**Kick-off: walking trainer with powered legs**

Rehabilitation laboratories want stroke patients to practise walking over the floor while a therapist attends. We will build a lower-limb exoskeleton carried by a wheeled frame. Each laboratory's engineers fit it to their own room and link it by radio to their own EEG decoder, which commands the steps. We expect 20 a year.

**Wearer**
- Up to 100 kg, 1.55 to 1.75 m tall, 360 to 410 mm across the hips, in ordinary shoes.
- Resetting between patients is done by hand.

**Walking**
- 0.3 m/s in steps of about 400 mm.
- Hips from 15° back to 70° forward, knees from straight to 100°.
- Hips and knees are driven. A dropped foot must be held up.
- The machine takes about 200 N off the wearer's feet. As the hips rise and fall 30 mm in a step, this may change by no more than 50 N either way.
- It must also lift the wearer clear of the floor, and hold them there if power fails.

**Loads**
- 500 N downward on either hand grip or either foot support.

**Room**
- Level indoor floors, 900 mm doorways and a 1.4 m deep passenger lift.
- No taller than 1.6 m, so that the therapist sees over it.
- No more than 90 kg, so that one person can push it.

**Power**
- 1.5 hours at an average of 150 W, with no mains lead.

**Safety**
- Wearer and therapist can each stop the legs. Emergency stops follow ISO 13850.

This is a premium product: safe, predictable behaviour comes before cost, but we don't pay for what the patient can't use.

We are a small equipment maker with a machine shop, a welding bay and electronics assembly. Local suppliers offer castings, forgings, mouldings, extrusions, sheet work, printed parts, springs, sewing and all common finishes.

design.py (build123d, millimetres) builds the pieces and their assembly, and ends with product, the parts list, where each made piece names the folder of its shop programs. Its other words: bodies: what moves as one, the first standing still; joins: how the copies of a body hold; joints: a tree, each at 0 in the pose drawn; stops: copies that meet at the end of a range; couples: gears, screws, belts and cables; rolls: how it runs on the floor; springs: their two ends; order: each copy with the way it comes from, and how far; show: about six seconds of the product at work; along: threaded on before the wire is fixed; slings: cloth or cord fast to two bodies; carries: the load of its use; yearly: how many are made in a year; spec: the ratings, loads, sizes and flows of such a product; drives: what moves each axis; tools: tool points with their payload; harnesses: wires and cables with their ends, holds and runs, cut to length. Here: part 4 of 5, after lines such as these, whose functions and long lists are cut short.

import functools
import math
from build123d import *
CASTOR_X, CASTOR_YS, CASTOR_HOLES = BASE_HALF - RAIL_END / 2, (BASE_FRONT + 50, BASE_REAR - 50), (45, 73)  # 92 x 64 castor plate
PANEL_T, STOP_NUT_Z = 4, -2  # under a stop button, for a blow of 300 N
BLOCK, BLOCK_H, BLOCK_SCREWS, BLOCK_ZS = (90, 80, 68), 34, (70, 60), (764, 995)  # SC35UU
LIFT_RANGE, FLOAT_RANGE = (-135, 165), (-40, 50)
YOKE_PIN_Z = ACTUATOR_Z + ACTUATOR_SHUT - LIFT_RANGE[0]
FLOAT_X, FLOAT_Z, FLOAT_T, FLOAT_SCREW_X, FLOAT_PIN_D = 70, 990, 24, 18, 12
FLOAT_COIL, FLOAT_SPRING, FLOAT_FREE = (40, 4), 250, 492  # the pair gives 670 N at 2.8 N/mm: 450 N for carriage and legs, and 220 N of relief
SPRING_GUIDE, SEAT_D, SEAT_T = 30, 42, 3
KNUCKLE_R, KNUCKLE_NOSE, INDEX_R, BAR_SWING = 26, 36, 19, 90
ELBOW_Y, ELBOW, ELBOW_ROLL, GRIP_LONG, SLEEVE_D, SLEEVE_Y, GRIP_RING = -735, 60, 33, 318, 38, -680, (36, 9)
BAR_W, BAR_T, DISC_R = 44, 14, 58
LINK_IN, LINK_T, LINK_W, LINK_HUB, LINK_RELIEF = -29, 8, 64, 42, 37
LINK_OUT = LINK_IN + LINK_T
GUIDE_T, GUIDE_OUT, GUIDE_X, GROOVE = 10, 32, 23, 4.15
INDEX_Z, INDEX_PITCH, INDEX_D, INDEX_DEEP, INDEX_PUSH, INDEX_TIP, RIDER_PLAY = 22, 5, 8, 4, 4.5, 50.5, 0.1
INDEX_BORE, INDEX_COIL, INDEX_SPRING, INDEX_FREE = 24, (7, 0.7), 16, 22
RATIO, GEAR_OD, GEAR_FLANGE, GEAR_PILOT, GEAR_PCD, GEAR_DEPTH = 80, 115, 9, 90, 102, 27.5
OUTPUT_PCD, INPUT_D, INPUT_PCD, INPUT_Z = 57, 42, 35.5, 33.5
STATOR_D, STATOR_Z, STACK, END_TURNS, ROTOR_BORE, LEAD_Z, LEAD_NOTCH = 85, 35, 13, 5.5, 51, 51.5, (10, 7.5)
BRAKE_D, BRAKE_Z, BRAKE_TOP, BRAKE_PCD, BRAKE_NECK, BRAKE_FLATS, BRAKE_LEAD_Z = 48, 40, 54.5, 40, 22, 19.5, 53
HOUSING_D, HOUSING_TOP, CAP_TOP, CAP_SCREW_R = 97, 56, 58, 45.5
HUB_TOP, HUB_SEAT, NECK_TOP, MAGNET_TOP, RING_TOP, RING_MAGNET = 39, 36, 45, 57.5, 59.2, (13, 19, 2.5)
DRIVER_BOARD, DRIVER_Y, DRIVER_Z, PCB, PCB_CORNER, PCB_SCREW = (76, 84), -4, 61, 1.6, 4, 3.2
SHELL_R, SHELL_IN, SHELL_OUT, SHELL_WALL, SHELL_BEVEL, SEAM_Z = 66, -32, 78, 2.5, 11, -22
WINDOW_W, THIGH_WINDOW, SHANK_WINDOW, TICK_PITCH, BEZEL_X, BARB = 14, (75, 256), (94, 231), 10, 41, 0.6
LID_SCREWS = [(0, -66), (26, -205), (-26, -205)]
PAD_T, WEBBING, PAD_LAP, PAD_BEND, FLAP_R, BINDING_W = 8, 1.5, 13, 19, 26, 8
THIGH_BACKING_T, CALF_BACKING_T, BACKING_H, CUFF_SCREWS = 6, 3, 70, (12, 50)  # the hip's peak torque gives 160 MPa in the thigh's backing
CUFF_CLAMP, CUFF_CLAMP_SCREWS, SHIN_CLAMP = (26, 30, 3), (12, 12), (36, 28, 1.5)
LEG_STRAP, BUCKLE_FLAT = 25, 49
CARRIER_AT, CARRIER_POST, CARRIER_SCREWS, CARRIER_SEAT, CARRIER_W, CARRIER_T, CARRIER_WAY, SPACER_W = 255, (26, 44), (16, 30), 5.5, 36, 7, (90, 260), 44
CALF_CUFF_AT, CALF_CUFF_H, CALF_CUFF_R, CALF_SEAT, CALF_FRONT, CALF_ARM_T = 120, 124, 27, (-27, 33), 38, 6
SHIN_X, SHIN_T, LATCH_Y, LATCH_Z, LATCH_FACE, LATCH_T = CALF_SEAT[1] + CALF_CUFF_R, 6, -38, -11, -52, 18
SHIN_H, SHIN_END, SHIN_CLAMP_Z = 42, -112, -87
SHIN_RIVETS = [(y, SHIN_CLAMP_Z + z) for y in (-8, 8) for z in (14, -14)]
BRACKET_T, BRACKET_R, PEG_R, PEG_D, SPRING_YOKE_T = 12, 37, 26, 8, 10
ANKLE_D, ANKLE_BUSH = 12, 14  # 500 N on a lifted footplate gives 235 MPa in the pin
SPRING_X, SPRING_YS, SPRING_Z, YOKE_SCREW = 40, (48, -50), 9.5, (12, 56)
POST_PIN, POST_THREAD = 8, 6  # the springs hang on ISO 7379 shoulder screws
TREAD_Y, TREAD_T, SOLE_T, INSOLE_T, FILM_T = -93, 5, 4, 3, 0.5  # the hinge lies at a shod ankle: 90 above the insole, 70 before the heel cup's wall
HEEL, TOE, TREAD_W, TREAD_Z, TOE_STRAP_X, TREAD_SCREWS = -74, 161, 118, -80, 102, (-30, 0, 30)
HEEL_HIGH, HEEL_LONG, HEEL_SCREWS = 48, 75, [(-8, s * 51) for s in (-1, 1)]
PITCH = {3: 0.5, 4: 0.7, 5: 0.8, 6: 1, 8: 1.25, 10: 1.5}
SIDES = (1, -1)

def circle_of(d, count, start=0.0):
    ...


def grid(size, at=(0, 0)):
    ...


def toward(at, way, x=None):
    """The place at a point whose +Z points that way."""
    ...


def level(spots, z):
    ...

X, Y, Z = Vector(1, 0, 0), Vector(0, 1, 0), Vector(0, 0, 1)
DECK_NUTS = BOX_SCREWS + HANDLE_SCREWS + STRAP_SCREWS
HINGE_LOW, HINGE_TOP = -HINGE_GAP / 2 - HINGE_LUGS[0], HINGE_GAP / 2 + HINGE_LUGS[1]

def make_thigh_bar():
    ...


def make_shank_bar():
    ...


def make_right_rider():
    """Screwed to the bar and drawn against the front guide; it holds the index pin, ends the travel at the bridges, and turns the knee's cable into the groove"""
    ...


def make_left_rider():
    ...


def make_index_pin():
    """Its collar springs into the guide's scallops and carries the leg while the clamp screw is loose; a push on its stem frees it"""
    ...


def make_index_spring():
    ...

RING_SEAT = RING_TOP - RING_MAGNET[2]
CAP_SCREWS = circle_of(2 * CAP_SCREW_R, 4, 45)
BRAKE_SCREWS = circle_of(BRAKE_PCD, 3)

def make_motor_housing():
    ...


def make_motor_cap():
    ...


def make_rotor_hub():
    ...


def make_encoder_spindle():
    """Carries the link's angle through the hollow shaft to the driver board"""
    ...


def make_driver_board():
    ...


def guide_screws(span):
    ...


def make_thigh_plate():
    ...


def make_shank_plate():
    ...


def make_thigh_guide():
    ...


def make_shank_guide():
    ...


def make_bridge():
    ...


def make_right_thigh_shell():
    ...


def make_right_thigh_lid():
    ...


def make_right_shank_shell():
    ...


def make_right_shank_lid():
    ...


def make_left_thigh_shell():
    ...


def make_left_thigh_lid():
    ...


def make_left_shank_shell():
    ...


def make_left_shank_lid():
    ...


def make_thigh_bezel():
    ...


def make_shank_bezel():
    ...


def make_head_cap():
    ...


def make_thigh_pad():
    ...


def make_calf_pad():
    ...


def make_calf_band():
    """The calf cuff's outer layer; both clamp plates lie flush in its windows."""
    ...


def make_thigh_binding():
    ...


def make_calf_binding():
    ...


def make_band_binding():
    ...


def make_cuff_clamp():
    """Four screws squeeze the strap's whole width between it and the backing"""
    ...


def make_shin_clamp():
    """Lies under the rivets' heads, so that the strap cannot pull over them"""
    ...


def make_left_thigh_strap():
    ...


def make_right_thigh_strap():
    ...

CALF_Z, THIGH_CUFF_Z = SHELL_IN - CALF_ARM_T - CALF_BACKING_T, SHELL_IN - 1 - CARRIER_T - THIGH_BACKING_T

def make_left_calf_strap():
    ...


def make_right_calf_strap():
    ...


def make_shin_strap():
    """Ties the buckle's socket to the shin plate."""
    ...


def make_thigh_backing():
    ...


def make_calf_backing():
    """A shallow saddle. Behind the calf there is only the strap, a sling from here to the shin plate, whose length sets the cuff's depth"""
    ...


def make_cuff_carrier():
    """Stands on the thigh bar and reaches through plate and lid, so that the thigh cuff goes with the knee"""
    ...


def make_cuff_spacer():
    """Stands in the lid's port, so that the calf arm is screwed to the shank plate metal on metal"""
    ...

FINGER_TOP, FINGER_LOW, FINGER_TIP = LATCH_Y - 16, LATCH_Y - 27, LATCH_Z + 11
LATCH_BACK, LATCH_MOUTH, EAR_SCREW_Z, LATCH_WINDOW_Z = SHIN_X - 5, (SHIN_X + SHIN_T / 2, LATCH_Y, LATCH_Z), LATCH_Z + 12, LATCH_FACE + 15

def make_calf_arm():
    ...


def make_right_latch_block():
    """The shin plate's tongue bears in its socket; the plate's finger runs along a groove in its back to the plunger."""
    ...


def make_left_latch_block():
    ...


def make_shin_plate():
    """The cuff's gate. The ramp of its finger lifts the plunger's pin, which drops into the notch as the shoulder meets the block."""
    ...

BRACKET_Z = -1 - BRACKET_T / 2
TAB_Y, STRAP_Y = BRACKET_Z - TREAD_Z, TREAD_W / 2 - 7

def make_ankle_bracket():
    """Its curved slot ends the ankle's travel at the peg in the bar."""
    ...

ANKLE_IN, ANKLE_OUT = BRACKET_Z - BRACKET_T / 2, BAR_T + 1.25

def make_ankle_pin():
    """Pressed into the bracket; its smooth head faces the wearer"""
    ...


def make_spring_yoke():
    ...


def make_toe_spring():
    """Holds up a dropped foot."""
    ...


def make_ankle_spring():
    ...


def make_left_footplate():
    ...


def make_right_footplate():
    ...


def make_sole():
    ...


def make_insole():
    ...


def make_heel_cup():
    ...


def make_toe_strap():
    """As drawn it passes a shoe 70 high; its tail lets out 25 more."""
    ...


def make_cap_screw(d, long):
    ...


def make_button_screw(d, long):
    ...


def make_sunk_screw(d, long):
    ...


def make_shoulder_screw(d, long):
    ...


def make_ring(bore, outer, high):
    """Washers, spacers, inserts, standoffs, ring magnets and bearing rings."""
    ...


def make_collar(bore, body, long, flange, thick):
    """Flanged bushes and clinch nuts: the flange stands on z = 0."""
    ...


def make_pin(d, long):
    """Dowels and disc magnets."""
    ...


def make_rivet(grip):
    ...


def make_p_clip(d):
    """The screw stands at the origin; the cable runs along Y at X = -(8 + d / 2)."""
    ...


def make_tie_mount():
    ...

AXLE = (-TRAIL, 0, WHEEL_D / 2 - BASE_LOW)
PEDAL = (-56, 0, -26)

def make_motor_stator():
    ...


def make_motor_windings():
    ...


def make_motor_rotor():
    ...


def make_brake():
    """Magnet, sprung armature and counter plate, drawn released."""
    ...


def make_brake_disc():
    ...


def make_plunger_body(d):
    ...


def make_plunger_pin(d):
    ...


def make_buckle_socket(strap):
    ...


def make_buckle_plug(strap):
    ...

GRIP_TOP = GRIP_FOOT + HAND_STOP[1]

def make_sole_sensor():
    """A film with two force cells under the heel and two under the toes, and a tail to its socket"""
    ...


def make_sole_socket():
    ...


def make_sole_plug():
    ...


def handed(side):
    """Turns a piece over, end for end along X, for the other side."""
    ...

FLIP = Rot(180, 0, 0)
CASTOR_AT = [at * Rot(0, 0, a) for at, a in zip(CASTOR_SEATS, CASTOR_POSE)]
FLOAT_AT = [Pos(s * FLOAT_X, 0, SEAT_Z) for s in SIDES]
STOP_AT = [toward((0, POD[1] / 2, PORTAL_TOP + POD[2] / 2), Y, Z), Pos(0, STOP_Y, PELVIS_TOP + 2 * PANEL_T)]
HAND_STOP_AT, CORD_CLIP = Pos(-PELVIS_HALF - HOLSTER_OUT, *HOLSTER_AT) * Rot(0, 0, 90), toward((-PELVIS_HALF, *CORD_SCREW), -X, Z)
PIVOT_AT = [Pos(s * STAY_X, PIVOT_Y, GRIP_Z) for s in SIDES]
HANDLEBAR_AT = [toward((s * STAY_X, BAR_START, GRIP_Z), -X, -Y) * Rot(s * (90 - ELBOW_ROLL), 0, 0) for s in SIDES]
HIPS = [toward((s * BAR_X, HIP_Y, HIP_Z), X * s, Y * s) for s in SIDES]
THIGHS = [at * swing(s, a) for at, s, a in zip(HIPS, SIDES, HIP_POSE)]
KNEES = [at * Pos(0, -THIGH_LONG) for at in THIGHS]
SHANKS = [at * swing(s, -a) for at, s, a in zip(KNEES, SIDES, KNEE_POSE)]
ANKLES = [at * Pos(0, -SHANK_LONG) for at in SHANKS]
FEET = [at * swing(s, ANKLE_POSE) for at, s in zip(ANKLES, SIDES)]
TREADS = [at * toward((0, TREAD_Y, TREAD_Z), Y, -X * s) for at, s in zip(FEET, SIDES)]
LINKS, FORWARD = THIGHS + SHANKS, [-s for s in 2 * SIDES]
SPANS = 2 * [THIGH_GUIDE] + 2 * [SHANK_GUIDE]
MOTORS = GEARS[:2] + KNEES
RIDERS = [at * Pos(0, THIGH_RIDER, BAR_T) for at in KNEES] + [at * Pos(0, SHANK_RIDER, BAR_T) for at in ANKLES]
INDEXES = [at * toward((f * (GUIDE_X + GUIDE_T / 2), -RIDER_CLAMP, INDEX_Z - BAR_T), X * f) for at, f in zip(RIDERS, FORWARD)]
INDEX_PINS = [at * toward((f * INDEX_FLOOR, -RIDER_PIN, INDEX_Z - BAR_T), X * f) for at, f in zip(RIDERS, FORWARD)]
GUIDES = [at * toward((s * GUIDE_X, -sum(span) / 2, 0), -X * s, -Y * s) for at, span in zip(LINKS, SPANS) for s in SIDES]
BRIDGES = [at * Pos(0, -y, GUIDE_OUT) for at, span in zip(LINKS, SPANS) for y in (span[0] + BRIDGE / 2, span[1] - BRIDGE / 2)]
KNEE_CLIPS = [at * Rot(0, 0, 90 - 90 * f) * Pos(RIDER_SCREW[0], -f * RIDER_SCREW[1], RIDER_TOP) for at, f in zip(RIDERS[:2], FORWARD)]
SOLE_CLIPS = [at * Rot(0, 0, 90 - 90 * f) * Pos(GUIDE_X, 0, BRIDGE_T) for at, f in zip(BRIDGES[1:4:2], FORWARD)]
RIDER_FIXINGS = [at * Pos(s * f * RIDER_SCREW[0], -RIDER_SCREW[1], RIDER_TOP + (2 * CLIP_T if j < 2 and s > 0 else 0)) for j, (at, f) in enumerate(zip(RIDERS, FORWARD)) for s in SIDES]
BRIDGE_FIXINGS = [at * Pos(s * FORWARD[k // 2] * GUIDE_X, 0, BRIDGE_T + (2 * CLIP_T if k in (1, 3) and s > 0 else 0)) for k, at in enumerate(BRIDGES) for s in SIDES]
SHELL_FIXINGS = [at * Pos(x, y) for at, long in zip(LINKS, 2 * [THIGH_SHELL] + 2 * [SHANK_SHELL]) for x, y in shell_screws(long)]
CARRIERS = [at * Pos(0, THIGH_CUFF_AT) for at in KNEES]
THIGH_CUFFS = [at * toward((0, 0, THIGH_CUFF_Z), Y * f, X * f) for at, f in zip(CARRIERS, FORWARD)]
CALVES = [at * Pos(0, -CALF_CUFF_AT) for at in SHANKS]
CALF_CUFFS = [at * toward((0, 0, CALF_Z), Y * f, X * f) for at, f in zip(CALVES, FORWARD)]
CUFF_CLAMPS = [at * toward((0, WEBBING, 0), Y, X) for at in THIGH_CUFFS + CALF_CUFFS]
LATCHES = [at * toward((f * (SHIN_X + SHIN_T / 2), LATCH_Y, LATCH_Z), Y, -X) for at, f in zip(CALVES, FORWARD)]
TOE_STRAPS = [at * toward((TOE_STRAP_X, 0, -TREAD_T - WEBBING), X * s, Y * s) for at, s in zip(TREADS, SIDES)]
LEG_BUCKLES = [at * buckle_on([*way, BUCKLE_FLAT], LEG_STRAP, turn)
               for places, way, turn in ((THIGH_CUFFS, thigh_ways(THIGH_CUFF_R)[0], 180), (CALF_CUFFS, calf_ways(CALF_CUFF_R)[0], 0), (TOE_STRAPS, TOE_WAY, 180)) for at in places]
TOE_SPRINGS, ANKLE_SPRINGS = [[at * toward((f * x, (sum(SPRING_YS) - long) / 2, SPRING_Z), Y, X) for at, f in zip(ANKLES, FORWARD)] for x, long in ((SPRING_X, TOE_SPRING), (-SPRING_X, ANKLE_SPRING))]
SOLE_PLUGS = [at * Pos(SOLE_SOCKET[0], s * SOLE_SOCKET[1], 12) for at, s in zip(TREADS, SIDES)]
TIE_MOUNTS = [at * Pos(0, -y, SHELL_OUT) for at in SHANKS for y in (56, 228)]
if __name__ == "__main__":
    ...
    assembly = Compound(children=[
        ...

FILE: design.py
        *[at * Pos(x, y, LINK_IN + 4.5) * FLIP * make_cap_screw(4, 8) for at in LINKS for x, y in circle_of(OUTPUT_PCD, 12)],  # Output screw
        *[at * make_motor_housing() for at in MOTORS],  # Motor housing
        *[at * Pos(0, 0, STATOR_Z) * make_motor_stator() for at in MOTORS],  # Stator
        *[at * Pos(0, 0, STATOR_Z) * make_motor_windings() for at in MOTORS],  # Windings
        *[at * Pos(0, 0, STATOR_Z) * make_motor_rotor() for at in MOTORS],  # Rotor
        *[at * make_rotor_hub() for at in MOTORS],  # Rotor hub
        *[at * Pos(x, y, HUB_SEAT) * make_cap_screw(3, 6) for at in MOTORS for x, y in circle_of(INPUT_PCD, 6)],  # Hub screw
        *[at * make_brake() for at in MOTORS],  # Brake
        *[at * make_brake_disc() for at in MOTORS],  # Brake disc
        *[at * Pos(x, y, CAP_TOP) * make_sunk_screw(3, 8) for at in MOTORS for x, y in BRAKE_SCREWS],  # Brake screw
        *[at * make_motor_cap() for at in MOTORS],  # Motor cap
        *[at * Pos(0, 0, RING_SEAT) * make_ring(*RING_MAGNET) for at in MOTORS],  # Ring magnet
        *[at * make_encoder_spindle() for at in LINKS],  # Encoder spindle
        *[at * Pos(0, 0, MAGNET_TOP - 3) * make_pin(6, 3) for at in LINKS],  # Spindle magnet
        *[at * Pos(x, y, CAP_TOP) * make_ring(3.2, 6, DRIVER_Z - CAP_TOP) for at in MOTORS for x, y in CAP_SCREWS],  # Driver spacer
        *[at * Pos(0, 0, DRIVER_Z) * make_driver_board() for at in MOTORS],  # Driver board
        *[at * Pos(x, y, DRIVER_Z + PCB) * make_cap_screw(3, 12) for at in MOTORS for x, y in CAP_SCREWS],  # Driver screw

        *[at * make_thigh_plate() for at in THIGHS],  # Thigh plate
        *[at * make_shank_plate() for at in SHANKS],  # Shank plate
        *[at * make_thigh_guide() for at in GUIDES[:4]],  # Thigh guide
        *[at * make_shank_guide() for at in GUIDES[4:]],  # Shank guide
        *[at * Pos(s * GUIDE_X, -y, LINK_IN) * FLIP * make_sunk_screw(5, 20) for at, span in zip(LINKS, SPANS) for s in SIDES for y in guide_screws(span)],  # Guide screw
        *[at * make_bridge() for at in BRIDGES],  # Bridge
        *[at * make_cap_screw(4, 16) for at in BRIDGE_FIXINGS],  # Bridge screw
        *[at * make_thigh_bar() for at in KNEES],  # Thigh bar
        *[at * make_shank_bar() for at in ANKLES],  # Shank bar
        *[at * Pos(-RIDER_PLAY, 0) * make_left_rider() for at in RIDERS[::2]],  # Left rider
        *[at * Pos(RIDER_PLAY, 0) * make_right_rider() for at in RIDERS[1::2]],  # Right rider
        *[at * make_index_pin() for at in INDEX_PINS],  # Index pin
        *[at * make_index_spring() for at in INDEX_PINS],  # Index spring
        *[at * make_cap_screw(4, 35) for at in RIDER_FIXINGS],  # Rider screw
        *[at * make_cap_screw(5, 20) for at in INDEXES],  # Index screw
        *[at * make_p_clip(5) for at in KNEE_CLIPS],  # Knee clip
        *[at * make_p_clip(3) for at in SOLE_CLIPS],  # Sole clip

        THIGHS[0] * make_left_thigh_shell(),  # Left thigh shell-1
        THIGHS[1] * make_right_thigh_shell(),  # Right thigh shell-1
        SHANKS[0] * make_left_shank_shell(),  # Left shank shell-1
        SHANKS[1] * make_right_shank_shell(),  # Right shank shell-1
        THIGHS[0] * make_left_thigh_lid(),  # Left thigh lid-1
        THIGHS[1] * make_right_thigh_lid(),  # Right thigh lid-1
        SHANKS[0] * make_left_shank_lid(),  # Left shank lid-1
        SHANKS[1] * make_right_shank_lid(),  # Right shank lid-1
        *[at * Pos(0, 0, SEAM_Z) * FLIP * make_ring(3, 4, -6) for at in SHELL_FIXINGS],  # Shell insert
        *[at * Pos(0, 0, SHELL_IN + 3) * FLIP * make_cap_screw(3, 12) for at in SHELL_FIXINGS],  # Shell screw
        *[at * Pos(x, y, SHELL_IN) * FLIP * make_button_screw(5, 10) for at in LINKS for x, y in LID_SCREWS],  # Lid screw
        *[at * Pos(0, 0, INDEX_Z) * handed(f) * make_thigh_bezel() for at, f in zip(THIGHS, FORWARD)],  # Thigh bezel
        *[at * Pos(0, 0, INDEX_Z) * handed(f) * make_shank_bezel() for at, f in zip(SHANKS, FORWARD)],  # Shank bezel
        *[at * Pos(0, 0, SHELL_OUT) * make_head_cap() for at in LINKS],  # Head cap
        *[at * make_tie_mount() for at in TIE_MOUNTS],  # Tie mount

        *[at * make_cuff_carrier() for at in CARRIERS],  # Cuff carrier
        *[at * Pos(x, y, THIGH_CUFF_Z + THIGH_BACKING_T + CARRIER_SEAT) * FLIP * make_cap_screw(5, 45) for at in KNEES for x, y in grid(CARRIER_SCREWS, (0, CARRIER_AT))],  # Carrier screw
        *[at * make_thigh_backing() for at in THIGH_CUFFS],  # Thigh backing
        THIGH_CUFFS[0] * make_left_thigh_strap(),  # Left thigh strap-1
        THIGH_CUFFS[1] * make_right_thigh_strap(),  # Right thigh strap-1
        *[at * make_thigh_pad() for at in THIGH_CUFFS],  # Thigh pad
        *[at * make_thigh_binding() for at in THIGH_CUFFS],  # Thigh binding
        *[at * make_cuff_clamp() for at in CUFF_CLAMPS],  # Cuff clamp
        *[at * Pos(x, y, CUFF_CLAMP[2]) * make_sunk_screw(4, 16) for at in CUFF_CLAMPS[:2] for x, y in grid(CUFF_CLAMP_SCREWS)],  # Thigh clamp screw
        *[at * Pos(x, y, CUFF_CLAMP[2]) * make_sunk_screw(4, 12) for at in CUFF_CLAMPS[2:] for x, y in grid(CUFF_CLAMP_SCREWS)],  # Calf clamp screw
        *[at * toward((x, 0, z), Y) * make_button_screw(5, 12) for at in THIGH_CUFFS for x, z in grid(CUFF_SCREWS)],  # Thigh cuff screw
        *[at * Pos(0, 0, SHELL_IN) * make_cuff_spacer() for at in CALVES],  # Cuff spacer
        *[at * Pos(0, 0, SHELL_IN - CALF_ARM_T / 2) * handed(f) * make_calf_arm() for at, f in zip(CALVES, FORWARD)],  # Calf arm
        CALVES[0] * make_left_latch_block(),  # Left latch block-1
        CALVES[1] * make_right_latch_block(),  # Right latch block-1
        *[at * make_calf_backing() for at in CALF_CUFFS],  # Calf backing
        CALF_CUFFS[0] * handed(-1) * make_left_calf_strap(),  # Left calf strap-1
        CALF_CUFFS[1] * handed(-1) * make_right_calf_strap(),  # Right calf strap-1
        *[at * make_shin_strap() for at in CALF_CUFFS],  # Shin strap
        *[at * make_calf_pad() for at in CALF_CUFFS],  # Calf pad
        *[at * make_calf_binding() for at in CALF_CUFFS],  # Calf binding
        *[at * make_calf_band() for at in CALF_CUFFS],  # Calf band
        *[at * make_band_binding() for at in CALF_CUFFS],  # Band binding
        *[at * toward((x, 0, z), Y) * make_button_screw(5, 20) for at in CALF_CUFFS for x, z in grid(CUFF_SCREWS)],  # Calf cuff screw
        *[at * Pos(f * (SHIN_X + SHIN_T / 2), 0) * make_shin_plate() for at, f in zip(CALVES, FORWARD)],  # Shin plate
        *[at * toward((SHIN_X - WEBBING, CALF_Z - SHIN_CLAMP_Z, 0), -X, Y) * make_shin_clamp() for at in CALF_CUFFS],  # Shin clamp
        *[at * toward((f * (SHIN_X + SHIN_T), y, z), X * f) * make_rivet(SHIN_T + WEBBING + SHIN_CLAMP[2]) for at, f in zip(CALVES, FORWARD) for y, z in SHIN_RIVETS],  # Shin rivet
        *[at * make_plunger_body(8) for at in LATCHES],  # Shin plunger
        *[at * make_plunger_pin(8) for at in LATCHES],  # Shin plunger pin
        *[at * Pos(0, EAR_SCREW_Z - LATCH_Z) * make_cap_screw(3, 6) for at in LATCHES],  # Ear screw
        *[at * make_buckle_socket(LEG_STRAP) for at in LEG_BUCKLES],  # Leg buckle
        *[at * make_buckle_plug(LEG_STRAP) for at in LEG_BUCKLES],  # Leg buckle plug

        *[at * end * make_collar(ANKLE_D + 0.04, ANKLE_BUSH, 6, 20, 1) for at in ANKLES for end in (FLIP, Pos(0, 0, BAR_T))],  # Ankle bush
        *[at * Pos(0, PEG_R, BAR_T - 24) * make_pin(PEG_D, 24) for at in ANKLES],  # Ankle peg
        *[at * make_spring_yoke() for at in ANKLES],  # Spring yoke
        *[at * Pos(s * YOKE_SCREW[0], YOKE_SCREW[1], -SPRING_YOKE_T) * FLIP * make_cap_screw(5, 20) for at in ANKLES for s in SIDES],  # Yoke screw
        *[at * Pos(s * SPRING_X, SPRING_YS[0]) * make_shoulder_screw(POST_PIN, 20) for at in ANKLES for s in SIDES],  # Upper post
        *[at * Pos(s * SPRING_X, SPRING_YS[1], -1) * make_shoulder_screw(POST_PIN, 20) for at in ANKLES for s in SIDES],  # Lower post
        *[at * make_toe_spring() for at in TOE_SPRINGS],  # Toe spring
        *[at * make_ankle_spring() for at in ANKLE_SPRINGS],  # Ankle spring
        *[at * make_ankle_pin() for at in FEET],  # Ankle pin
        *[at * Pos(0, 0, ANKLE_OUT) * make_ring(5.3, 20, 1.5) for at in FEET],  # Ankle washer
        *[at * Pos(0, 0, ANKLE_OUT + 1.5) * make_button_screw(5, 8) for at in FEET],  # Ankle screw
        *[at * Pos(0, 0, BRACKET_Z) * handed(f) * make_ankle_bracket() for at, f in zip(FEET, FORWARD)],  # Ankle bracket
        TREADS[0] * make_left_footplate(),  # Left footplate-1
        TREADS[1] * make_right_footplate(),  # Right footplate-1
        *[at * Pos(x, s * TAB_Y, -TREAD_T) * FLIP * make_sunk_screw(5, 20) for at, s in zip(TREADS, SIDES) for x in TREAD_SCREWS],  # Tread screw
        *[at * Pos(0, 0, -TREAD_T) * make_sole() for at in TREADS],  # Sole
        *[at * Pos(0, 0, FILM_T / 2) * Rot(90 - 90 * s, 0, 0) * make_sole_sensor() for at, s in zip(TREADS, SIDES)],  # Sole sensor
        *[at * make_insole() for at in TREADS],  # Insole
        *[at * make_heel_cup() for at in TREADS],  # Heel cup
        *[at * Pos(x, y, 3.5) * make_button_screw(4, 8) for at in TREADS for x, y in HEEL_SCREWS],  # Heel screw
        *[at * make_toe_strap() for at in TOE_STRAPS],  # Toe strap
        *[at * Pos(0, 0, -12) * make_sole_socket() for at in SOLE_PLUGS],  # Sole socket
        *[at * make_sole_plug() for at in SOLE_PLUGS],  # Sole plug
    ])


# ---------------------------------------------------------------- pieces

STEEL, ALLOY, SHEET, STRONG = "structural steel S355", "aluminium 6061-T6", "aluminium 5052-H32", "aluminium 7075-T6"
WHITE, BLACK, DYED, BRIGHT, CLOTH = "white paint", "#17181a paint", "black anodised", "aluminium", "#1b1b1d fabric"


def made(material, finish, *names, **more):
    return {n: {"folder": n.lower().replace(" ", "_"), "material": material, "finish": finish, **more} for n in names}


def bought(what, *names, **more):
    return {n: {"bought": what, **more} for n in names}


def unit(what, parts):
    return {n: {"bought": what, "material": material, "finish": finish, "grams": grams} for n, (material, finish, grams) in parts.items()}


def threads(mouths, out, d, depth, pitch=None, male=False):
    return [{"male": male, "d": d, "pitch": pitch or PITCH[d], "from": list(p), "to": list(Vector(p) - out * depth)} for p in mouths]


def pair(*names):
    return [f"{side} {n}" for n in names for side in ("Left", "Right")]


PIECES = {
    **made(STEEL, WHITE, "Base bottom", "Base top", "Outer wall", "Front wall", "Rear wall", "Foot pad", "Deck", "Actuator lug", "Portal foot", "Holder pad", *pair("brace")),
    **made("mild steel S235", WHITE, "Portal"),
    **made("hardened shaft steel", "chrome", "Guide rod"),
    **made(SHEET, WHITE, "Battery cover", "Board cover", "Pelvis hood", "Pelvis side", "Pelvis shelf"),
    **made(SHEET, BRIGHT, "Battery strap"),
    **made(ALLOY, WHITE, "Pelvis flange", "Pelvis nose"),
    **made(ALLOY, BRIGHT, "Rod holder", "Lift yoke", "Float bracket", "Carriage plate", "Stay flange", "Hinge block", "Knuckle", "Motor housing", "Motor cap", "Rotor hub",
           "Stop block", "Thigh plate", "Shank plate", "Bridge", "Grip ring", "Belt clamp", "Cuff clamp"),
    **made(ALLOY, DYED, "Pelvis beam", "Back plate", "Hip slide", "Thigh guide", "Shank guide", "Cuff spacer", "Shank bar", "Ankle bracket", "Spring yoke", "Calf arm",
           "Thigh backing", "Calf backing", *pair("rider", "latch block", "footplate")),
    **made(STRONG, DYED, "Float pin", "Thigh bar", "Shin plate", "Cuff carrier", *pair("hip arm")),
    **made(ALLOY, BRIGHT, "Upper stay", "Lower stay", *pair("handlebar")),  # bent as T4, then aged
    **made("stainless steel 303", "stainless steel", "Encoder spindle"),
    **made("stainless steel 304", "stainless steel", "Shin clamp"),
    **made(STEEL, "zinc steel", "Nut bar"),
    **made("alloy steel 42CrMo4", "blackened steel", "Ankle pin", "Index pin"),  # bar bought quenched and tempered
    **made("spring steel", "blackened steel", "Float spring", "Toe spring", "Ankle spring", "Index spring"),
    **made("FR4", "green plastic", "Power board", "Control board", "Driver board"),
    **made("PA12", WHITE, "Top pod", *pair("thigh shell", "thigh lid", "shank shell", "shank lid")),
    **made("PA12", BLACK, "Thigh bezel", "Shank bezel", "Heel cup", "Rail plug"),
    **made("PA12", "white plastic", "Spring guide", "Holster"),
    **made("ABS", "white plastic", "Pelvis lid"),
    **made("ABS", "#5f6b7c plastic", "Head cap"),
    **made("rubber", "black rubber", "Sole", "Insole"),
    **made("foam", CLOTH, "Belt pad", "Thigh pad", "Calf pad", "Calf band"),  # foam faced with cloth on both sides
    **made("fabric", "#29292c fabric", "Lower belt strap", "Upper belt strap", "Shin strap", "Toe strap", *pair("thigh strap", "calf strap"),
           "Belt binding", "Thigh binding", "Calf binding", "Band binding"),

    **bought("ISO4762 M3x6", "Hub screw", "Ear screw", "Cutout screw"),
    **bought("ISO4762 M3x8", "Resistor screw"),
    **bought("ISO4762 M3x12", "Driver screw", "Shell screw"),
    **bought("ISO4762 M4x8", "Output screw"),
    **bought("ISO4762 M4x12", "Handle screw"),
    **bought("ISO4762 M4x16", "Bridge screw"),
    **bought("ISO4762 M4x35", "Reducer screw", "Rider screw"),
    **bought("ISO4762 M4x40", "Stop screw"),
    **bought("ISO4762 M5x16", "Flange screw"),
    **bought("ISO4762 M5x20", "Index screw", "Yoke screw", finish="blackened steel"),
    **bought("ISO4762 M5x20", "Pinch screw"),
    **bought("ISO4762 M5x45", "Carrier screw", finish="blackened steel"),
    **bought("ISO4762 M6x16", "Holder screw", "Stay screw"),
    **bought("ISO4762 M6x20", "Arm screw", finish="blackened steel"),
    **bought("ISO4762 M8x16", "Portal bolt"),
    **bought("ISO4762 M8x25", "Float bolt"),
    **bought("ISO4762 M8x35", "Clamp screw"),
    **bought("ISO4762 M10x30", "Pelvis bolt"),
    **bought("ISO7380 M3x6", "Board screw"),
    **bought("ISO7380 M4x8", "Strap screw", "Cover screw", "Side screw", "Clip screw", "Heel screw"),
    **bought("ISO7380 M4x10", "Hood screw", "Holster screw"),
    **bought("ISO7380 M5x8", "Ankle screw"),
    **bought("ISO7380 M5x10", "Lid screw", "Belt screw"),
    **bought("ISO7380 M5x12", "Thigh cuff screw"),
    **bought("ISO7380 M5x20", "Calf cuff screw"),
    **bought("ISO7380 M8x12", "Castor bolt"),
    **bought("ISO7380 M8x20", "Block bolt", finish="blackened steel"),
    **bought("ISO10642 M3x8", "Brake screw"),
    **bought("ISO10642 M4x12", "Calf clamp screw"),
    **bought("ISO10642 M4x16", "Thigh clamp screw"),
    **bought("ISO10642 M5x20", "Guide screw", "Tread screw"),
    **bought("ISO10642 M6x40", "Beam screw"),
    **bought("TAPPING 3.5x13", "Pod screw"),
    **bought("ISO7089 M8", "Clamp washer"),
    **bought("ISO4032 M8", "Castor nut"),
    **bought("ISO7040 M8", "Eye nut", "Yoke nut", "Float nut"),
    **bought("ISO7040 M10", "Pelvis nut"),
    **bought("ISO2338 8x16", "Pelvis dowel"),
    **bought("hardened dowel ISO 8734, 8 m6 x 24", "Ankle peg", material="steel", finish="steel", grams=9.4),
    **bought("hardened dowel ISO 8734, 6 m6 x 24", "Arm dowel", material="steel", finish="steel", grams=5.3),
    **bought("CLINCH M3", "Resistor nut"),
    **bought("CLINCH M4", "Deck nut", "Side nut", "Holster nut"),
    **bought("STANDOFF M3x10", "Standoff"),
    **bought("INSERT M3x6", "Shell insert"),
    **bought("RIVET 3x9", "Shin rivet"),
    **bought("encoder disc magnet 6 x 3, NdFeB N35SH, diametrically magnetised", "Spindle magnet", material="steel", finish="nickel", grams=0.64),
    **bought("heavy washer DIN 7349 M6, 17 x 3, zinc steel", "Holder washer", material="steel", finish="zinc steel", grams=4.6),
    **bought("large or penny washer ISO7093 M8, 24 x 2, zinc steel", "Float washer", material="steel", finish="zinc steel", grams=6.2),
    **bought("penny washer M5, 20 x 1.5, blackened steel", "Ankle washer", material="steel", finish="blackened steel", grams=3.4),
    **bought("round spacer M3 x 3, bore 3.2, outside 6, nylon", "Driver spacer", material="PA6", finish="white plastic", grams=0.07),
    **bought("shoulder screw 10 x 30, M8, ISO 7379, 12.9", "Eye screw", material="steel", finish="blackened steel", grams=33, threads=threads([(0, 0, 0)], Z, 8, 13, male=True)),
    **bought("shoulder screw 10 x 50, M8, ISO 7379, 12.9", "Pivot screw", material="steel", finish="blackened steel", grams=45, threads=threads([(0, 0, 0)], Z, 8, 13, male=True)),
    **bought("shoulder screw 8 x 20, M6, ISO 7379, 12.9", "Upper post", "Lower post", material="steel", finish="blackened steel", grams=15, threads=threads([(0, 0, 0)], Z, POST_THREAD, 11, male=True)),
    **bought("flanged plain bush 12 x 14 x 7, flange 20, steel-backed PTFE", "Ankle bush", material="steel", finish="steel", grams=3.4),
    **bought("flanged plain bush 12 x 14 x 15, flange 20, plastic", "Float bush", material="acetal (POM)", finish="dark grey plastic", grams=1.1),
    **bought("linear ball bush in block SC35UU", "Bush block", material="aluminium", finish=BRIGHT, grams=1100),
    **bought("encoder ring magnet 19 x 13 x 2.5, NdFeB, 20 poles on one face", "Ring magnet", material="steel", finish="nickel", grams=2.8),  # as many poles as the rotor has
    **bought("rubber hollow spring 28 x 11.6 x 15, 70 Shore A", "Top buffer", material="rubber", finish="black rubber", grams=9),
    **bought("cellular polyurethane hollow spring buffer 28 x 11.6 x 80, 1200 N at 40 mm", "Float buffer", material="rubber", finish="#c9b27c rubber", grams=26),
    **bought("load measuring pin 10 x 30, M8, 6 kN, with amplifier and lead", "Load pin", material="steel", finish="stainless steel", grams=52, threads=threads([(0, 0, 0)], Z, 8, 13, male=True)),
    **bought("wirewound resistor in aluminium housing, 10 ohm, 50 W", "Dump resistor", material="aluminium", finish="gold anodised", grams=32),
    **bought("bimetal disc thermostat, 80 C, opens when hot, 10 A", "Thermal cutout", material="PA6", finish="black plastic", grams=6),
    **bought("bridge handle, polyamide, 84 between screws", "Deck handle", material="PA6", finish="black plastic", grams=20),
    **bought("foam grip tube 28 x 38, NBR", "Grip sleeve", material="foam", finish="#3a3b3d rubber", grams=30),
    **bought("ribbed plug for tube 28 x 4, polyethylene", "Tube plug", material="HDPE", finish="#55575a plastic", grams=4),
    **bought("rubber grommet for a 20 mm hole, 20 x 15, 2 mm panel", "Deck grommet", material="rubber", finish="black rubber", grams=1.7, flexible=True),
    **bought("rubber grommet for a 16 mm hole, 16 x 12, 1.5 mm panel", "Trunk grommet", "Portal grommet", material="rubber", finish="black rubber", grams=1.1, flexible=True),
    **bought("rubber grommet for a 20 mm hole, 20 x 15, 3 mm panel", "Leg grommet", material="rubber", finish="black rubber", grams=1.9, flexible=True),
    **bought("nylon P-clip 10 mm, 10 wide, M4, black", "Trunk clip", material="PA6", finish="black plastic", grams=0.8, flexible=True),
    **bought("nylon P-clip 5 mm, 10 wide, M4, black", "Knee clip", material="PA6", finish="black plastic", grams=0.6, flexible=True),
    **bought("nylon P-clip 4 mm, 10 wide, M4, black", "Cord clip", material="PA6", finish="black plastic", grams=0.5, flexible=True),
    **bought("nylon P-clip 3 mm, 10 wide, M4, black", "Sole clip", material="PA6", finish="black plastic", grams=0.5, flexible=True),
    **bought("self-adhesive cable tie mount 13 x 13", "Tie mount", material="PA6", finish="white plastic", grams=0.4),
    **bought("lithium-ion battery pack 13S2P, 46.8 V, 6 Ah, 40 A, XT60, with thermistor and a balancing protection board", "Battery", material="PVC", finish="#2a5fa8 plastic", grams=1340),
    **bought("round rocker switch 20 mm, snap-in, 60 V DC 3 A", "Main switch", material="PA6", finish="black plastic", grams=6),
    **bought("round rocker switch 20 mm, snap-in, momentary both ways, centre off", "Lift rocker", material="PA6", finish="black plastic", grams=6),
    **bought("round push button switch 20 mm, snap-in, momentary, blue", "Reset button", material="PA6", finish="#1f57b5 plastic", grams=6),
    **unit("M12 panel socket with nut, 3 poles, female, 250 V, 4 A", {"Charge socket": ("brass", "nickel", 20.6), "Socket nut": ("brass", "nickel", 2.8)}),
    **unit("force sensing insole film, 4 cells, with 5-pin socket", {"Sole sensor": ("PET", "black plastic", 3), "Sole socket": ("PA6", "black plastic", 3)}),
    **bought("5-pin push-pull cable plug, blue boot", "Sole plug", material="PA6", finish="#1f57b5 plastic", grams=4),
    **unit("swivel castor, top plate 92 x 64, 75 x 32 polyurethane, 100 kg",
           {"Castor plate": ("steel", "zinc steel", 153), "Castor fork": ("steel", "zinc steel", 194), "Castor wheel": ("TPU", "#85868a plastic", 92)}),
    **unit("swivel castor with brake, 75 x 32 PU, plate 92 x 64, 100 kg, pedal cut 20 mm shorter",
           {"Brake castor plate": ("steel", "zinc steel", 153), "Brake castor fork": ("steel", "zinc steel", 232), "Brake castor wheel": ("TPU", "#85868a plastic", 92),
            "Brake castor pedal": ("steel", "zinc steel", 26)}),
    **unit("electric linear actuator 24 V, 6000 N, 5 mm/s, stroke 300, for patient lifts: push only, crossed eyes, end switches, potentiometer, hand lowering",
           {"Actuator housing": ("aluminium", BRIGHT, 1107), "Actuator motor": ("steel", "black paint", 525), "Actuator rod": ("steel", "chrome", 828)}),
    **unit("strain wave reducer, hollow unit 25, 80 to 1, 63 N m, bore 29",
           {"Reducer": ("steel", "steel", 1428), "Reducer output": ("steel", "steel", 420), "Reducer input": ("steel", "steel", 120)}),
    **unit("frameless torque motor 85 x 13, bore 51, 48 V, 1.4 N m, short leads",
           {"Stator": ("steel", "steel", 164), "Windings": ("copper", "copper", 168), "Rotor": ("steel", "nickel", 120)}),
    **unit("spring-applied holding brake 48 x 14.5, bore 23, 0.8 N m, 48 V, 5 W, short leads", {"Brake": ("steel", "blackened steel", 118), "Brake disc": ("steel", "dark grey plastic", 7)}),
    **unit("index plunger M12x1.5, pin 6, travel 6, no rest position", {"Bar plunger": ("steel", "blackened steel", 16), "Bar plunger pin": ("steel", "black plastic", 16)}),
    **unit("index plunger M8x1, pin 4, travel 4, no rest position", {"Shin plunger": ("steel", "blackened steel", 6), "Shin plunger pin": ("steel", "black plastic", 6)}),
    **unit("side-release buckle 50 mm, acetal, black", {"Belt buckle": ("acetal (POM)", "black plastic", 12.2), "Belt buckle plug": ("acetal (POM)", "black plastic", 10.8)}),
    **unit("side-release buckle 25 mm, acetal, black", {"Leg buckle": ("acetal (POM)", "black plastic", 3.2), "Leg buckle plug": ("acetal (POM)", "black plastic", 2.8)}),
    **unit("emergency stop button 22 mm, 40 mm head, twist release, 2 NC",
           {"Stop button": ("PA6", "yellow plastic", 14), "Stop head": ("PA6", "red plastic", 14), "Stop nut": ("PA6", "black plastic", 4), "Stop contacts": ("PA6", "black plastic", 28)}),
    **unit("hand-held emergency stop button, 30 mm head, twist release, 2 NC, with cord grip", {"Hand stop": ("PA6", "yellow plastic", 62), "Hand stop head": ("PA6", "red plastic", 8)}),
}
for name, listed in {
    "Bush block": threads(level(grid(BLOCK_SCREWS), 0), -Z, 8, 18),
    "Reducer output": threads(level(circle_of(OUTPUT_PCD, 12), -LINK_OUT), Z, 4, 6),
    "Reducer input": threads(level(circle_of(INPUT_PCD, 6), -INPUT_Z), -Z, 3, 5),
    "Brake": threads(level(BRAKE_SCREWS, BRAKE_TOP), Z, 3, 5.5),
    "Charge socket": threads([(0, 0, -0.5)], Z, 16, 14.5, 1.5, male=True),
    "Socket nut": threads([(0, 0, 3)], Z, 16, 3, 1.5),
    "Bar plunger": threads([(0, 0, -1)], Z, 12, 19, 1.5, male=True),
    "Shin plunger": threads([(0, 0, -1)], Z, 8, 14, 1, male=True),
    "Stop button": threads([(0, 0, -0.5)], Z, 22, 12.5, 1.5, male=True),
    "Stop nut": threads([(0, 0, STOP_NUT_Z)], Z, 22, 6, 1.5),
}.items():
    PIECES[name]["threads"] = listed


# ---------------------------------------------------------------- bodies, joints and order

def kit(k, *items):
    """The copies of the k-th like set: an item is a name, or a name and how many of it one set has."""
    counted = [(i, 1) if isinstance(i, str) else i for i in items]
    return [f"{name}-{k * per + n + 1}" for name, per in counted for n in range(per)]


def one(name, k=0):
    return f"{name}-{k + 1}"


def handed_copy(name, j):
    return one(pair(name)[j % 2], j // 2)


def point(place, x=0, y=0, z=0):
    return [round(v, 3) for v in (place * Pos(x, y, z)).position]


def aim(place, way=Z):
    return [round(v, 6) for v in (place * Pos(way)).position - place.position]


def put(copies, way=Z, travel=60):
    return {"put": [copies] if isinstance(copies, str) else copies, "from": list(way), "travel": travel}


def group(name, steps, way=Z, travel=60):
    return [{"group": name, "steps": steps}, put(f"@{name}", way, travel)]


def laid(copy, how="threaded"):
    return {"put": [copy], "in_place": how}


def joined(how, to, copies):
    return [[copy, to, how] for copy in ([copies] if isinstance(copies, str) else copies)]


def joint(name, kind, on, place, axis=None, span=None, **more):
    """A joint bears the name of the body that it moves."""
    return {"name": name, "type": kind, "on": on, "moves": name, "at": point(place), "axis": aim(place) if axis is None else list(axis), **({"range": list(span)} if span else {}), **more}


def ends(name, span, first, second):
    return [{"joint": name, "at": at, "between": between} for at, between in zip(span, (first, second))]


BODIES = {
    "frame": ["Base bottom-1"],
    "lift": kit(0, "Actuator rod", "Eye screw", "Lift yoke", ("Float pin", 2), ("Yoke nut", 2), ("Spring guide", 2), ("Float spring", 2), ("Float buffer", 2), ("Top buffer", 2),
                ("Float washer", 2), ("Float nut", 2)) + ["Eye nut-2"],
    "float": kit(0, "Carriage plate", "Float bracket", ("Float bush", 2), ("Float bolt", 2), ("Bush block", 4), ("Block bolt", 16), ("Stay flange", 4), ("Flange screw", 16), ("Upper stay", 2),
                 ("Lower stay", 2), ("Hinge block", 2), ("Stay screw", 4), ("Pivot screw", 2), ("Bar plunger", 2), "Pelvis flange", ("Pelvis dowel", 2), ("Pelvis bolt", 4), ("Pelvis nut", 4),
                 ("Pelvis side", 2), "Pelvis shelf", "Pelvis nose", "Pelvis lid", "Pelvis hood", "Lift rocker", "Reset button", ("Hood screw", 4), ("Side nut", 8), ("Side screw", 4),
                 ("Leg grommet", 2), "Control board", "Trunk clip", "Clip screw", "Pelvis beam", "Back plate", ("Beam screw", 6), ("Nut bar", 2), ("Clamp washer", 4), ("Clamp screw", 4),
                 "Lower belt strap", "Upper belt strap", ("Belt pad", 2), ("Belt binding", 2), ("Belt buckle", 2), ("Belt buckle plug", 2), ("Belt clamp", 2), ("Belt screw", 8),
                 "Holster", "Hand stop", "Cord clip", ("Holster nut", 3), ("Holster screw", 3))
    + kit(1, ("Standoff", 4), ("Board screw", 4), "Stop button", "Stop nut", "Stop contacts"),
    "portal stop": ["Stop head-1"],
    "pelvis stop": ["Stop head-2"],
    "hand stop": ["Hand stop head-1"],
}
JOINTS = [
    joint("lift", "slide", "frame", Pos(0, 0, YOKE_PIN_Z), span=LIFT_RANGE),
    joint("float", "slide", "lift", Pos(0, 0, FLOAT_Z), span=FLOAT_RANGE, after={"lift": 100}),  # lower down, the feet meet the floor first
    joint("portal stop", "slide", "frame", STOP_AT[0] * FLIP, span=(0, 5), holds_by=kit(0, "Stop button", "Stop head")),
    joint("pelvis stop", "slide", "float", STOP_AT[1] * FLIP, span=(0, 5), holds_by=kit(1, "Stop button", "Stop head")),
    joint("hand stop", "slide", "float", HAND_STOP_AT * Pos(0, 0, GRIP_TOP) * FLIP, span=(0, 4), holds_by=kit(0, "Hand stop", "Hand stop head")),
]
STOPS = ends("float", FLOAT_RANGE, ["Float bush-1", "Float buffer-1"], ["Float bracket-1", "Top buffer-1"])
SPRINGS = [{"copy": one("Float spring", k), "from": ["lift", point(at, z=SEAT_T)], "to": ["float", point(at, z=SEAT_T + FLOAT_SPRING)]} for k, at in enumerate(FLOAT_AT)]
DRIVES = [{"joint": "lift", "by": ["Actuator housing-1", "Actuator rod-1"], "rated": 6000, "peak": 6000, "speed": 5, "brake": True}]
COUPLES, SLINGS = [], []

WALLS = kit(0, ("Outer wall", 2), ("Front wall", 2), ("Rear wall", 2))
# Screws in tapped holes get medium threadlocker, but for the clamp and index screws, which are set for each wearer.
JOINS = [
    *joined("weld", "Base bottom-1", WALLS + kit(0, ("Castor nut", 16))),
    *joined("weld", "Base top-1", WALLS + kit(0, ("Foot pad", 2), "Deck", "Actuator lug")),
    *joined("weld", "Deck-1", kit(0, "Actuator lug", "Left brace", "Right brace", ("Holder pad", 2))),
    *joined("weld", "Front wall-1", "Left brace-1"), *joined("weld", "Front wall-2", "Right brace-1"),
    ["Front wall-1", "Front wall-2", "weld"], ["Rear wall-1", "Rear wall-2", "weld"],
    *joined("weld", "Portal-1", kit(0, ("Portal foot", 2)) + kit(1, ("Holder pad", 2))),
    *joined("glue", "Base bottom-1", kit(0, ("Rail plug", 4))),
    *joined("press", "Deck-1", kit(0, ("Deck nut", len(DECK_NUTS)), ("Resistor nut", 4), ("Standoff", 4))),
    *joined("snap", "Deck-1", "Deck grommet-1"), *joined("snap", "Portal-1", "Portal grommet-1"), *joined("snap", "Board cover-1", kit(0, "Trunk grommet", "Main switch")),
    *[[one("Rod holder", k), one("Guide rod", k % 2), "clamp"] for k in range(4)],
    *[[*kit(k, buffer, "Float pin"), "press"] for k in range(2) for buffer in ("Float buffer", "Top buffer")],
    *joined("press", "Float bracket-1", kit(0, ("Float bush", 2))),
    *joined("press", "Carriage plate-1", kit(0, ("Pelvis dowel", 2))),
    *joined("press", "Pelvis shelf-1", kit(1, ("Standoff", 4))),
    *joined("snap", "Pelvis hood-1", kit(0, "Lift rocker", "Reset button")),
    *joined("press", "Pelvis side-2", kit(0, ("Holster nut", 3))), *joined("snap", "Holster-1", "Hand stop-1"),
]
HANDS = ("left", "right")
WHEELS = []


def castor(c):
    k, stem, name = c % 2, ("Castor", "Brake castor")[c // 2], f"{('front', 'rear')[c // 2]} {HANDS[c % 2]}"
    parts = kit(k, *[f"{stem} {part}" for part in ("plate", "fork", "wheel", "pedal")[:3 + c // 2]])
    BODIES.update({f"{name} {body}": [part] for body, part in zip(("swivel", "wheel", "brake"), parts[1:])})
    JOINTS.extend([joint(f"{name} swivel", "hinge", "frame", CASTOR_AT[c]), joint(f"{name} wheel", "hinge", f"{name} swivel", CASTOR_AT[c] * toward(AXLE, Y)),
                   joint(f"{name} brake", "hinge", f"{name} swivel", CASTOR_AT[c] * toward(PEDAL, -Y), span=(0, 15), holds_by=parts[1::2])][:len(parts) - 1])
    WHEELS.append([f"{name} wheel", parts[2]])
    return [put(parts, -Z), *[{"put": [bolt], "path": [[0, 0, -13], [math.copysign(40, x), 0, 0]]} for bolt, (x, _) in zip(kit(c, ("Castor bolt", 4)), grid(CASTOR_HOLES))]]


def stop_button(k):
    out = Vector(aim(STOP_AT[k]))
    return [put(kit(k, "Stop button", "Stop head"), out, 20), put(one("Stop nut", k), -out, 12), put(one("Stop contacts", k), -Z, 60)]


def handlebar(k):
    side, bar, (block, knuckle, pin) = HANDS[k], handed_copy("handlebar", k), kit(k, "Hinge block", "Knuckle", "Bar plunger pin")
    stays, flanges = kit(k, "Upper stay", "Lower stay"), kit(k, ("Stay flange", 2))
    BODIES.update({f"{side} handlebar": [knuckle, bar, *kit(k, "Grip sleeve", "Grip ring", "Tube plug")], f"{side} bar latch": [pin]})
    JOINTS.extend([joint(f"{side} bar latch", "slide", "float", PIVOT_AT[k] * Pos(0, INDEX_R, HINGE_TOP), span=(0, 6), holds_by=[one("Bar plunger", k), pin]),
                   joint(f"{side} handlebar", "hinge", "float", PIVOT_AT[k], Z * SIDES[k], (0, BAR_SWING), after={f"{side} bar latch": 6}, holds_by=[pin, knuckle])])
    STOPS.extend(ends(f"{side} handlebar", (0, BAR_SWING), [knuckle, block], [knuckle, block]))
    JOINS.extend([[stays[0], block, "weld"], [stays[1], block, "glue"], *[[a, b, "weld"] for a, b in zip(flanges, stays)], [bar, knuckle, "glue"],  # epoxy takes up the play; screws hold both
                  *joined("glue", bar, kit(k, "Grip sleeve", "Grip ring")), *joined("press", bar, one("Tube plug", k))])
    tip = aim(HANDLEBAR_AT[k] * Rot(0, 0, ELBOW), X)
    return [*group(f"{side} stays", [put(block), put(stays[0], Y), put(flanges[0], Y), *group(f"{side} lower stay", [put(stays[1]), put(flanges[1], Y)], -Z),
                                     *[put(screw, X * s) for screw, s in zip(kit(k, ("Stay screw", 2)), SIDES)]], -Y),
            *[put(screw, -Y, 40) for screw in kit(k, ("Flange screw", 8))],
            *group(f"{side} grip", [put(knuckle), put(bar, -Y), {"put": [one("Grip sleeve", k)], "along": bar}, put(one("Grip ring", k), tip), put(one("Tube plug", k), tip)], -Y),
            put(one("Pivot screw", k), -Z, 70), put([one("Bar plunger", k), pin], Z, 40)]


# A buckle's socket is sewn on; the strap is drawn tight by its own tail, through the ladder lock of the plug.
def belt(k):
    strap, (pad, tape), buckle = ("Lower belt strap-1", "Upper belt strap-1")[k], kit(k, "Belt pad", "Belt binding"), kit(k, "Belt buckle", "Belt buckle plug")
    JOINS.extend([[buckle[0], strap, "sew"], [tape, pad, "glue"], [pad, strap, "glue"]])
    return [*group(f"belt {k + 1}", [put(buckle), laid(strap)], -Y), put(one("Belt clamp", k), -Y, 20), put(kit(k, ("Belt screw", 4)), -Y, 20), laid(pad, "wound"), laid(tape, "wound")]


def drive(j, name, on, plate, span):
    """One of the four like joints: reducer, motor, brake, both encoders and the driver."""
    out, back, axis = aim(LINKS[j]), aim(LINKS[j], -Z), (-X, X)[j // 2]
    gear, stator, brake = kit(j, "Reducer", "Reducer output", "Reducer input"), kit(j, "Stator", "Windings"), kit(j, "Brake", "Brake disc")
    housing, cap, hub, rotor, spindle, block = kit(j, "Motor housing", "Motor cap", "Rotor hub", "Rotor", "Encoder spindle", "Stop block")
    BODIES[on] += [gear[0], *stator, brake[0], housing, cap, block, *kit(j, ("Reducer screw", 8), ("Stop screw", 4), ("Brake screw", 3), ("Driver spacer", 4), "Driver board", ("Driver screw", 4))]
    BODIES[name] = [plate, gear[1], spindle, *kit(j, "Spindle magnet", ("Output screw", 12))]
    BODIES[f"{name} rotor"] = [hub, gear[2], rotor, brake[1], *kit(j, ("Hub screw", 6), "Ring magnet")]
    JOINTS.extend([joint(name, "hinge", on, LINKS[j], axis, span), joint(f"{name} rotor", "hinge", on, LINKS[j], axis)])
    COUPLES.append({"follows": f"{name} rotor", "drive": name, "ratio": -RATIO, "between": [gear[2], gear[1]], "unit": True})
    STOPS.extend(ends(name, span, [plate, block], [plate, block]))
    # The reducer's limits; the motor gives 78 N m without end, and the brake holds 64 N m before the reducer's friction is counted
    DRIVES.append({"joint": name, "by": [stator[1], rotor], "rated": 63, "peak": 137, "speed": 180, "brake": True})
    JOINS.extend([[stator[0], housing, "glue"], *joined("glue", hub, [rotor, one("Ring magnet", j)]), [spindle, plate, "press"], [one("Spindle magnet", j), spindle, "glue"]])
    return [put(gear, back), *group(f"{name} stator", [put(housing), put(stator, out)], out), put(block, back), put(kit(j, ("Reducer screw", 8)), back), put(kit(j, ("Stop screw", 4)), back),
            *group(f"{name} hub", [put(hub), put([rotor, one("Ring magnet", j)], out)], out), put(kit(j, ("Hub screw", 6)), out),
            *group(f"{name} cap", [put(cap), put(brake, back), put(kit(j, ("Brake screw", 3)), out)], out),
            *group(f"{name} link", [put(plate), put(spindle, back, 100), put(one("Spindle magnet", j), out)], back, 100), put(kit(j, ("Output screw", 12)), back),
            put(kit(j, ("Driver spacer", 4)), out), put(one("Driver board", j), out), put(kit(j, ("Driver screw", 4)), out)]


def telescope(j, name, on, stem, span):
    """A bar that slides in its link's guides. With the foot lifted clear, its screw is slackened and its pin pushed; let go, the pin catches within 5 mm."""
    out, back, front = aim(LINKS[j]), aim(LINKS[j], -Z), aim(INDEXES[j])
    bar, rider, bridges, (screw, pin, spring) = one(f"{stem} bar", j % 2), handed_copy("rider", j), kit(j, ("Bridge", 2)), kit(j, "Index screw", "Index pin", "Index spring")
    ahead, behind = [(one(f"{stem} guide", 2 * (j % 2) + n), kit(2 * j + n, ("Guide screw", 3))) for n in (0, 1)][::FORWARD[j]]
    clips = kit(j, "Sole clip", "Knee clip") if j < 2 else []
    BODIES[on] += [ahead[0], behind[0]] + bridges + kit(j, ("Guide screw", 6), ("Bridge screw", 4)) + clips[:1]
    BODIES.update({name: [bar, rider, spring, *kit(j, ("Rider screw", 2)), *clips[1:]], f"{name} screw": [screw], f"{name} pin": [pin]})
    turns = round(360 * (BEZEL_X - GUIDE_X - GUIDE_T / 2 - 5) / PITCH[5])
    JOINTS.extend([joint(name, "slide", on, RIDERS[j], aim(LINKS[j], -Y), span, after={f"{name} screw": 360, f"{name} pin": INDEX_PUSH, "lift": 120}, holds_by=[rider, ahead[0]]),
                   joint(f"{name} screw", "screw", name, INDEXES[j], span=(0, turns), pitch=PITCH[5]), joint(f"{name} pin", "slide", name, INDEX_PINS[j] * FLIP, span=(0, INDEX_PUSH))])
    STOPS.extend([*ends(name, span, [rider, bridges[0]], [rider, bridges[1]]), *ends(f"{name} pin", (0, INDEX_PUSH), [pin, ahead[0]], [pin, rider]),
                  {"joint": f"{name} screw", "at": turns, "between": [screw, one(f"{stem} bezel", j % 2)]}])
    SPRINGS.append({"copy": spring, "from": [name, point(INDEX_PINS[j])], "to": [f"{name} pin", point(INDEX_PINS[j], z=INDEX_SPRING)]})
    return [put(behind[0], out), put(behind[1], back), put(bar, front), put(rider, out), put(spring, front), put(pin, front), put(ahead[0], front), put(ahead[1], back),
            put(bridges, out), *[put(clip, out) for clip in clips], put(kit(j, ("Rider screw", 2), ("Bridge screw", 4)), out), put(screw, front, 25)]


def covers(j, on, stem):
    out, back = aim(LINKS[j]), aim(LINKS[j], -Z)
    shell, lid, bezel = handed_copy(f"{stem.lower()} shell", j % 2), handed_copy(f"{stem.lower()} lid", j % 2), one(f"{stem} bezel", j % 2)
    inserts, stuck = kit(j, ("Shell insert", 4)), kit(j, "Head cap") + (kit(j % 2, ("Tie mount", 2)) if j > 1 else [])
    BODIES[on] += [shell, lid, bezel, *inserts, *stuck, *kit(j, ("Shell screw", 4), ("Lid screw", 3))]
    JOINS.extend(joined("press", shell, inserts) + joined("glue", shell, stuck) + joined("snap", shell, bezel))  # the knurled inserts are melted in
    return [put(lid, back), put(kit(j, ("Lid screw", 3)), back), *group(f"{on} shell", [put(shell), put(inserts, back), put(stuck, out)])[:1],
            {**put(f"@{on} shell", out, 120), "aside": {one("Index pin", j): aim(INDEXES[j], -Z * INDEX_PUSH)}}, put(kit(j, ("Shell screw", 4)), back), put(bezel, aim(INDEXES[j]), 20)]


def cuffs(k):
    side, back, front = HANDS[k], aim(HIPS[k], -Z), aim(CALF_CUFFS[k], X)
    arm, block, plunger, plate, tab = one("Calf arm", k), handed_copy("latch block", k), kit(k, "Shin plunger", "Shin plunger pin"), one("Shin plate", k), one("Shin strap", k)
    gate, latch = f"{side} shin gate", f"{side} shin latch"
    BODIES[f"{side} thigh length"] += kit(k, "Cuff carrier", ("Carrier screw", 4))
    BODIES[f"{side} knee"] += [arm, block, plunger[0], *kit(k, "Cuff spacer", "Ear screw")]
    BODIES.update({latch: plunger[1:], gate: [plate, tab, *kit(k, "Shin clamp", ("Shin rivet", 4))]})
    JOINTS.extend([joint(latch, "slide", f"{side} knee", LATCHES[k], span=(0, 4), holds_by=plunger),
                   joint(gate, "slide", f"{side} knee", LATCHES[k], back, (0, FINGER_TIP - LATCH_FACE + 2), after={latch: 4}, holds_by=[plunger[1], plate], comes_out=True)])
    STOPS.append({"joint": gate, "at": 0, "between": [plate, block]})
    SLINGS.append([handed_copy("calf strap", k), f"{side} knee", gate])
    JOINS.extend([[block, arm, "weld"], [one("Leg buckle", k), handed_copy("thigh strap", k), "sew"], [one("Leg buckle", 2 + k), tab, "sew"]])
    steps = [put(kit(k, "Cuff carrier", "Cuff spacer"), back), put(kit(k, ("Carrier screw", 4)), back), *group(f"{side} calf frame", [put(arm), put(block, front)], back)]
    for n, stem, on, buckled in ((k, "Thigh", f"{side} thigh length", f"{side} thigh length"), (2 + k, "Calf", f"{side} knee", gate)):
        strap, shell, clamp, buckle = handed_copy(f"{stem.lower()} strap", k), one(f"{stem} backing", k), one("Cuff clamp", n), kit(n, "Leg buckle", "Leg buckle plug")
        screws, clamp_screws = kit(k, (f"{stem} cuff screw", 4)), kit(k, (f"{stem} clamp screw", 4))
        layers = ([kit(k, "Calf band", "Band binding")] if buckled == gate else []) + [kit(k, f"{stem} pad", f"{stem} binding")]
        BODIES[on] += [strap, shell, clamp, *screws, *clamp_screws]
        BODIES[buckled] += buckle
        for layer, under in zip(layers, (strap, layers[0][0])):
            BODIES[on] += layer
            JOINS.extend(joined("glue", layer[0], [layer[1], under]))
        gated = [laid(tab), put(plate, front), put(one("Shin clamp", k), aim(CALF_CUFFS[k], -X), 20), put(kit(k, ("Shin rivet", 4)), front, 12)] if buckled == gate else []
        steps += [put(shell, back), put(screws, back, 30), *group(f"{side} {stem.lower()} cuff", [put(buckle), laid(strap), *gated], *((back,) if gated else (aim(KNEES[k], -Y),))),
                  put(clamp, back, 20), put(clamp_screws, back, 30), *[laid(copy, "wound") for layer in layers for copy in layer]]
    return [*steps, put(plunger, aim(LATCHES[k]), 22), put(one("Ear screw", k), aim(LATCHES[k]), 22)]
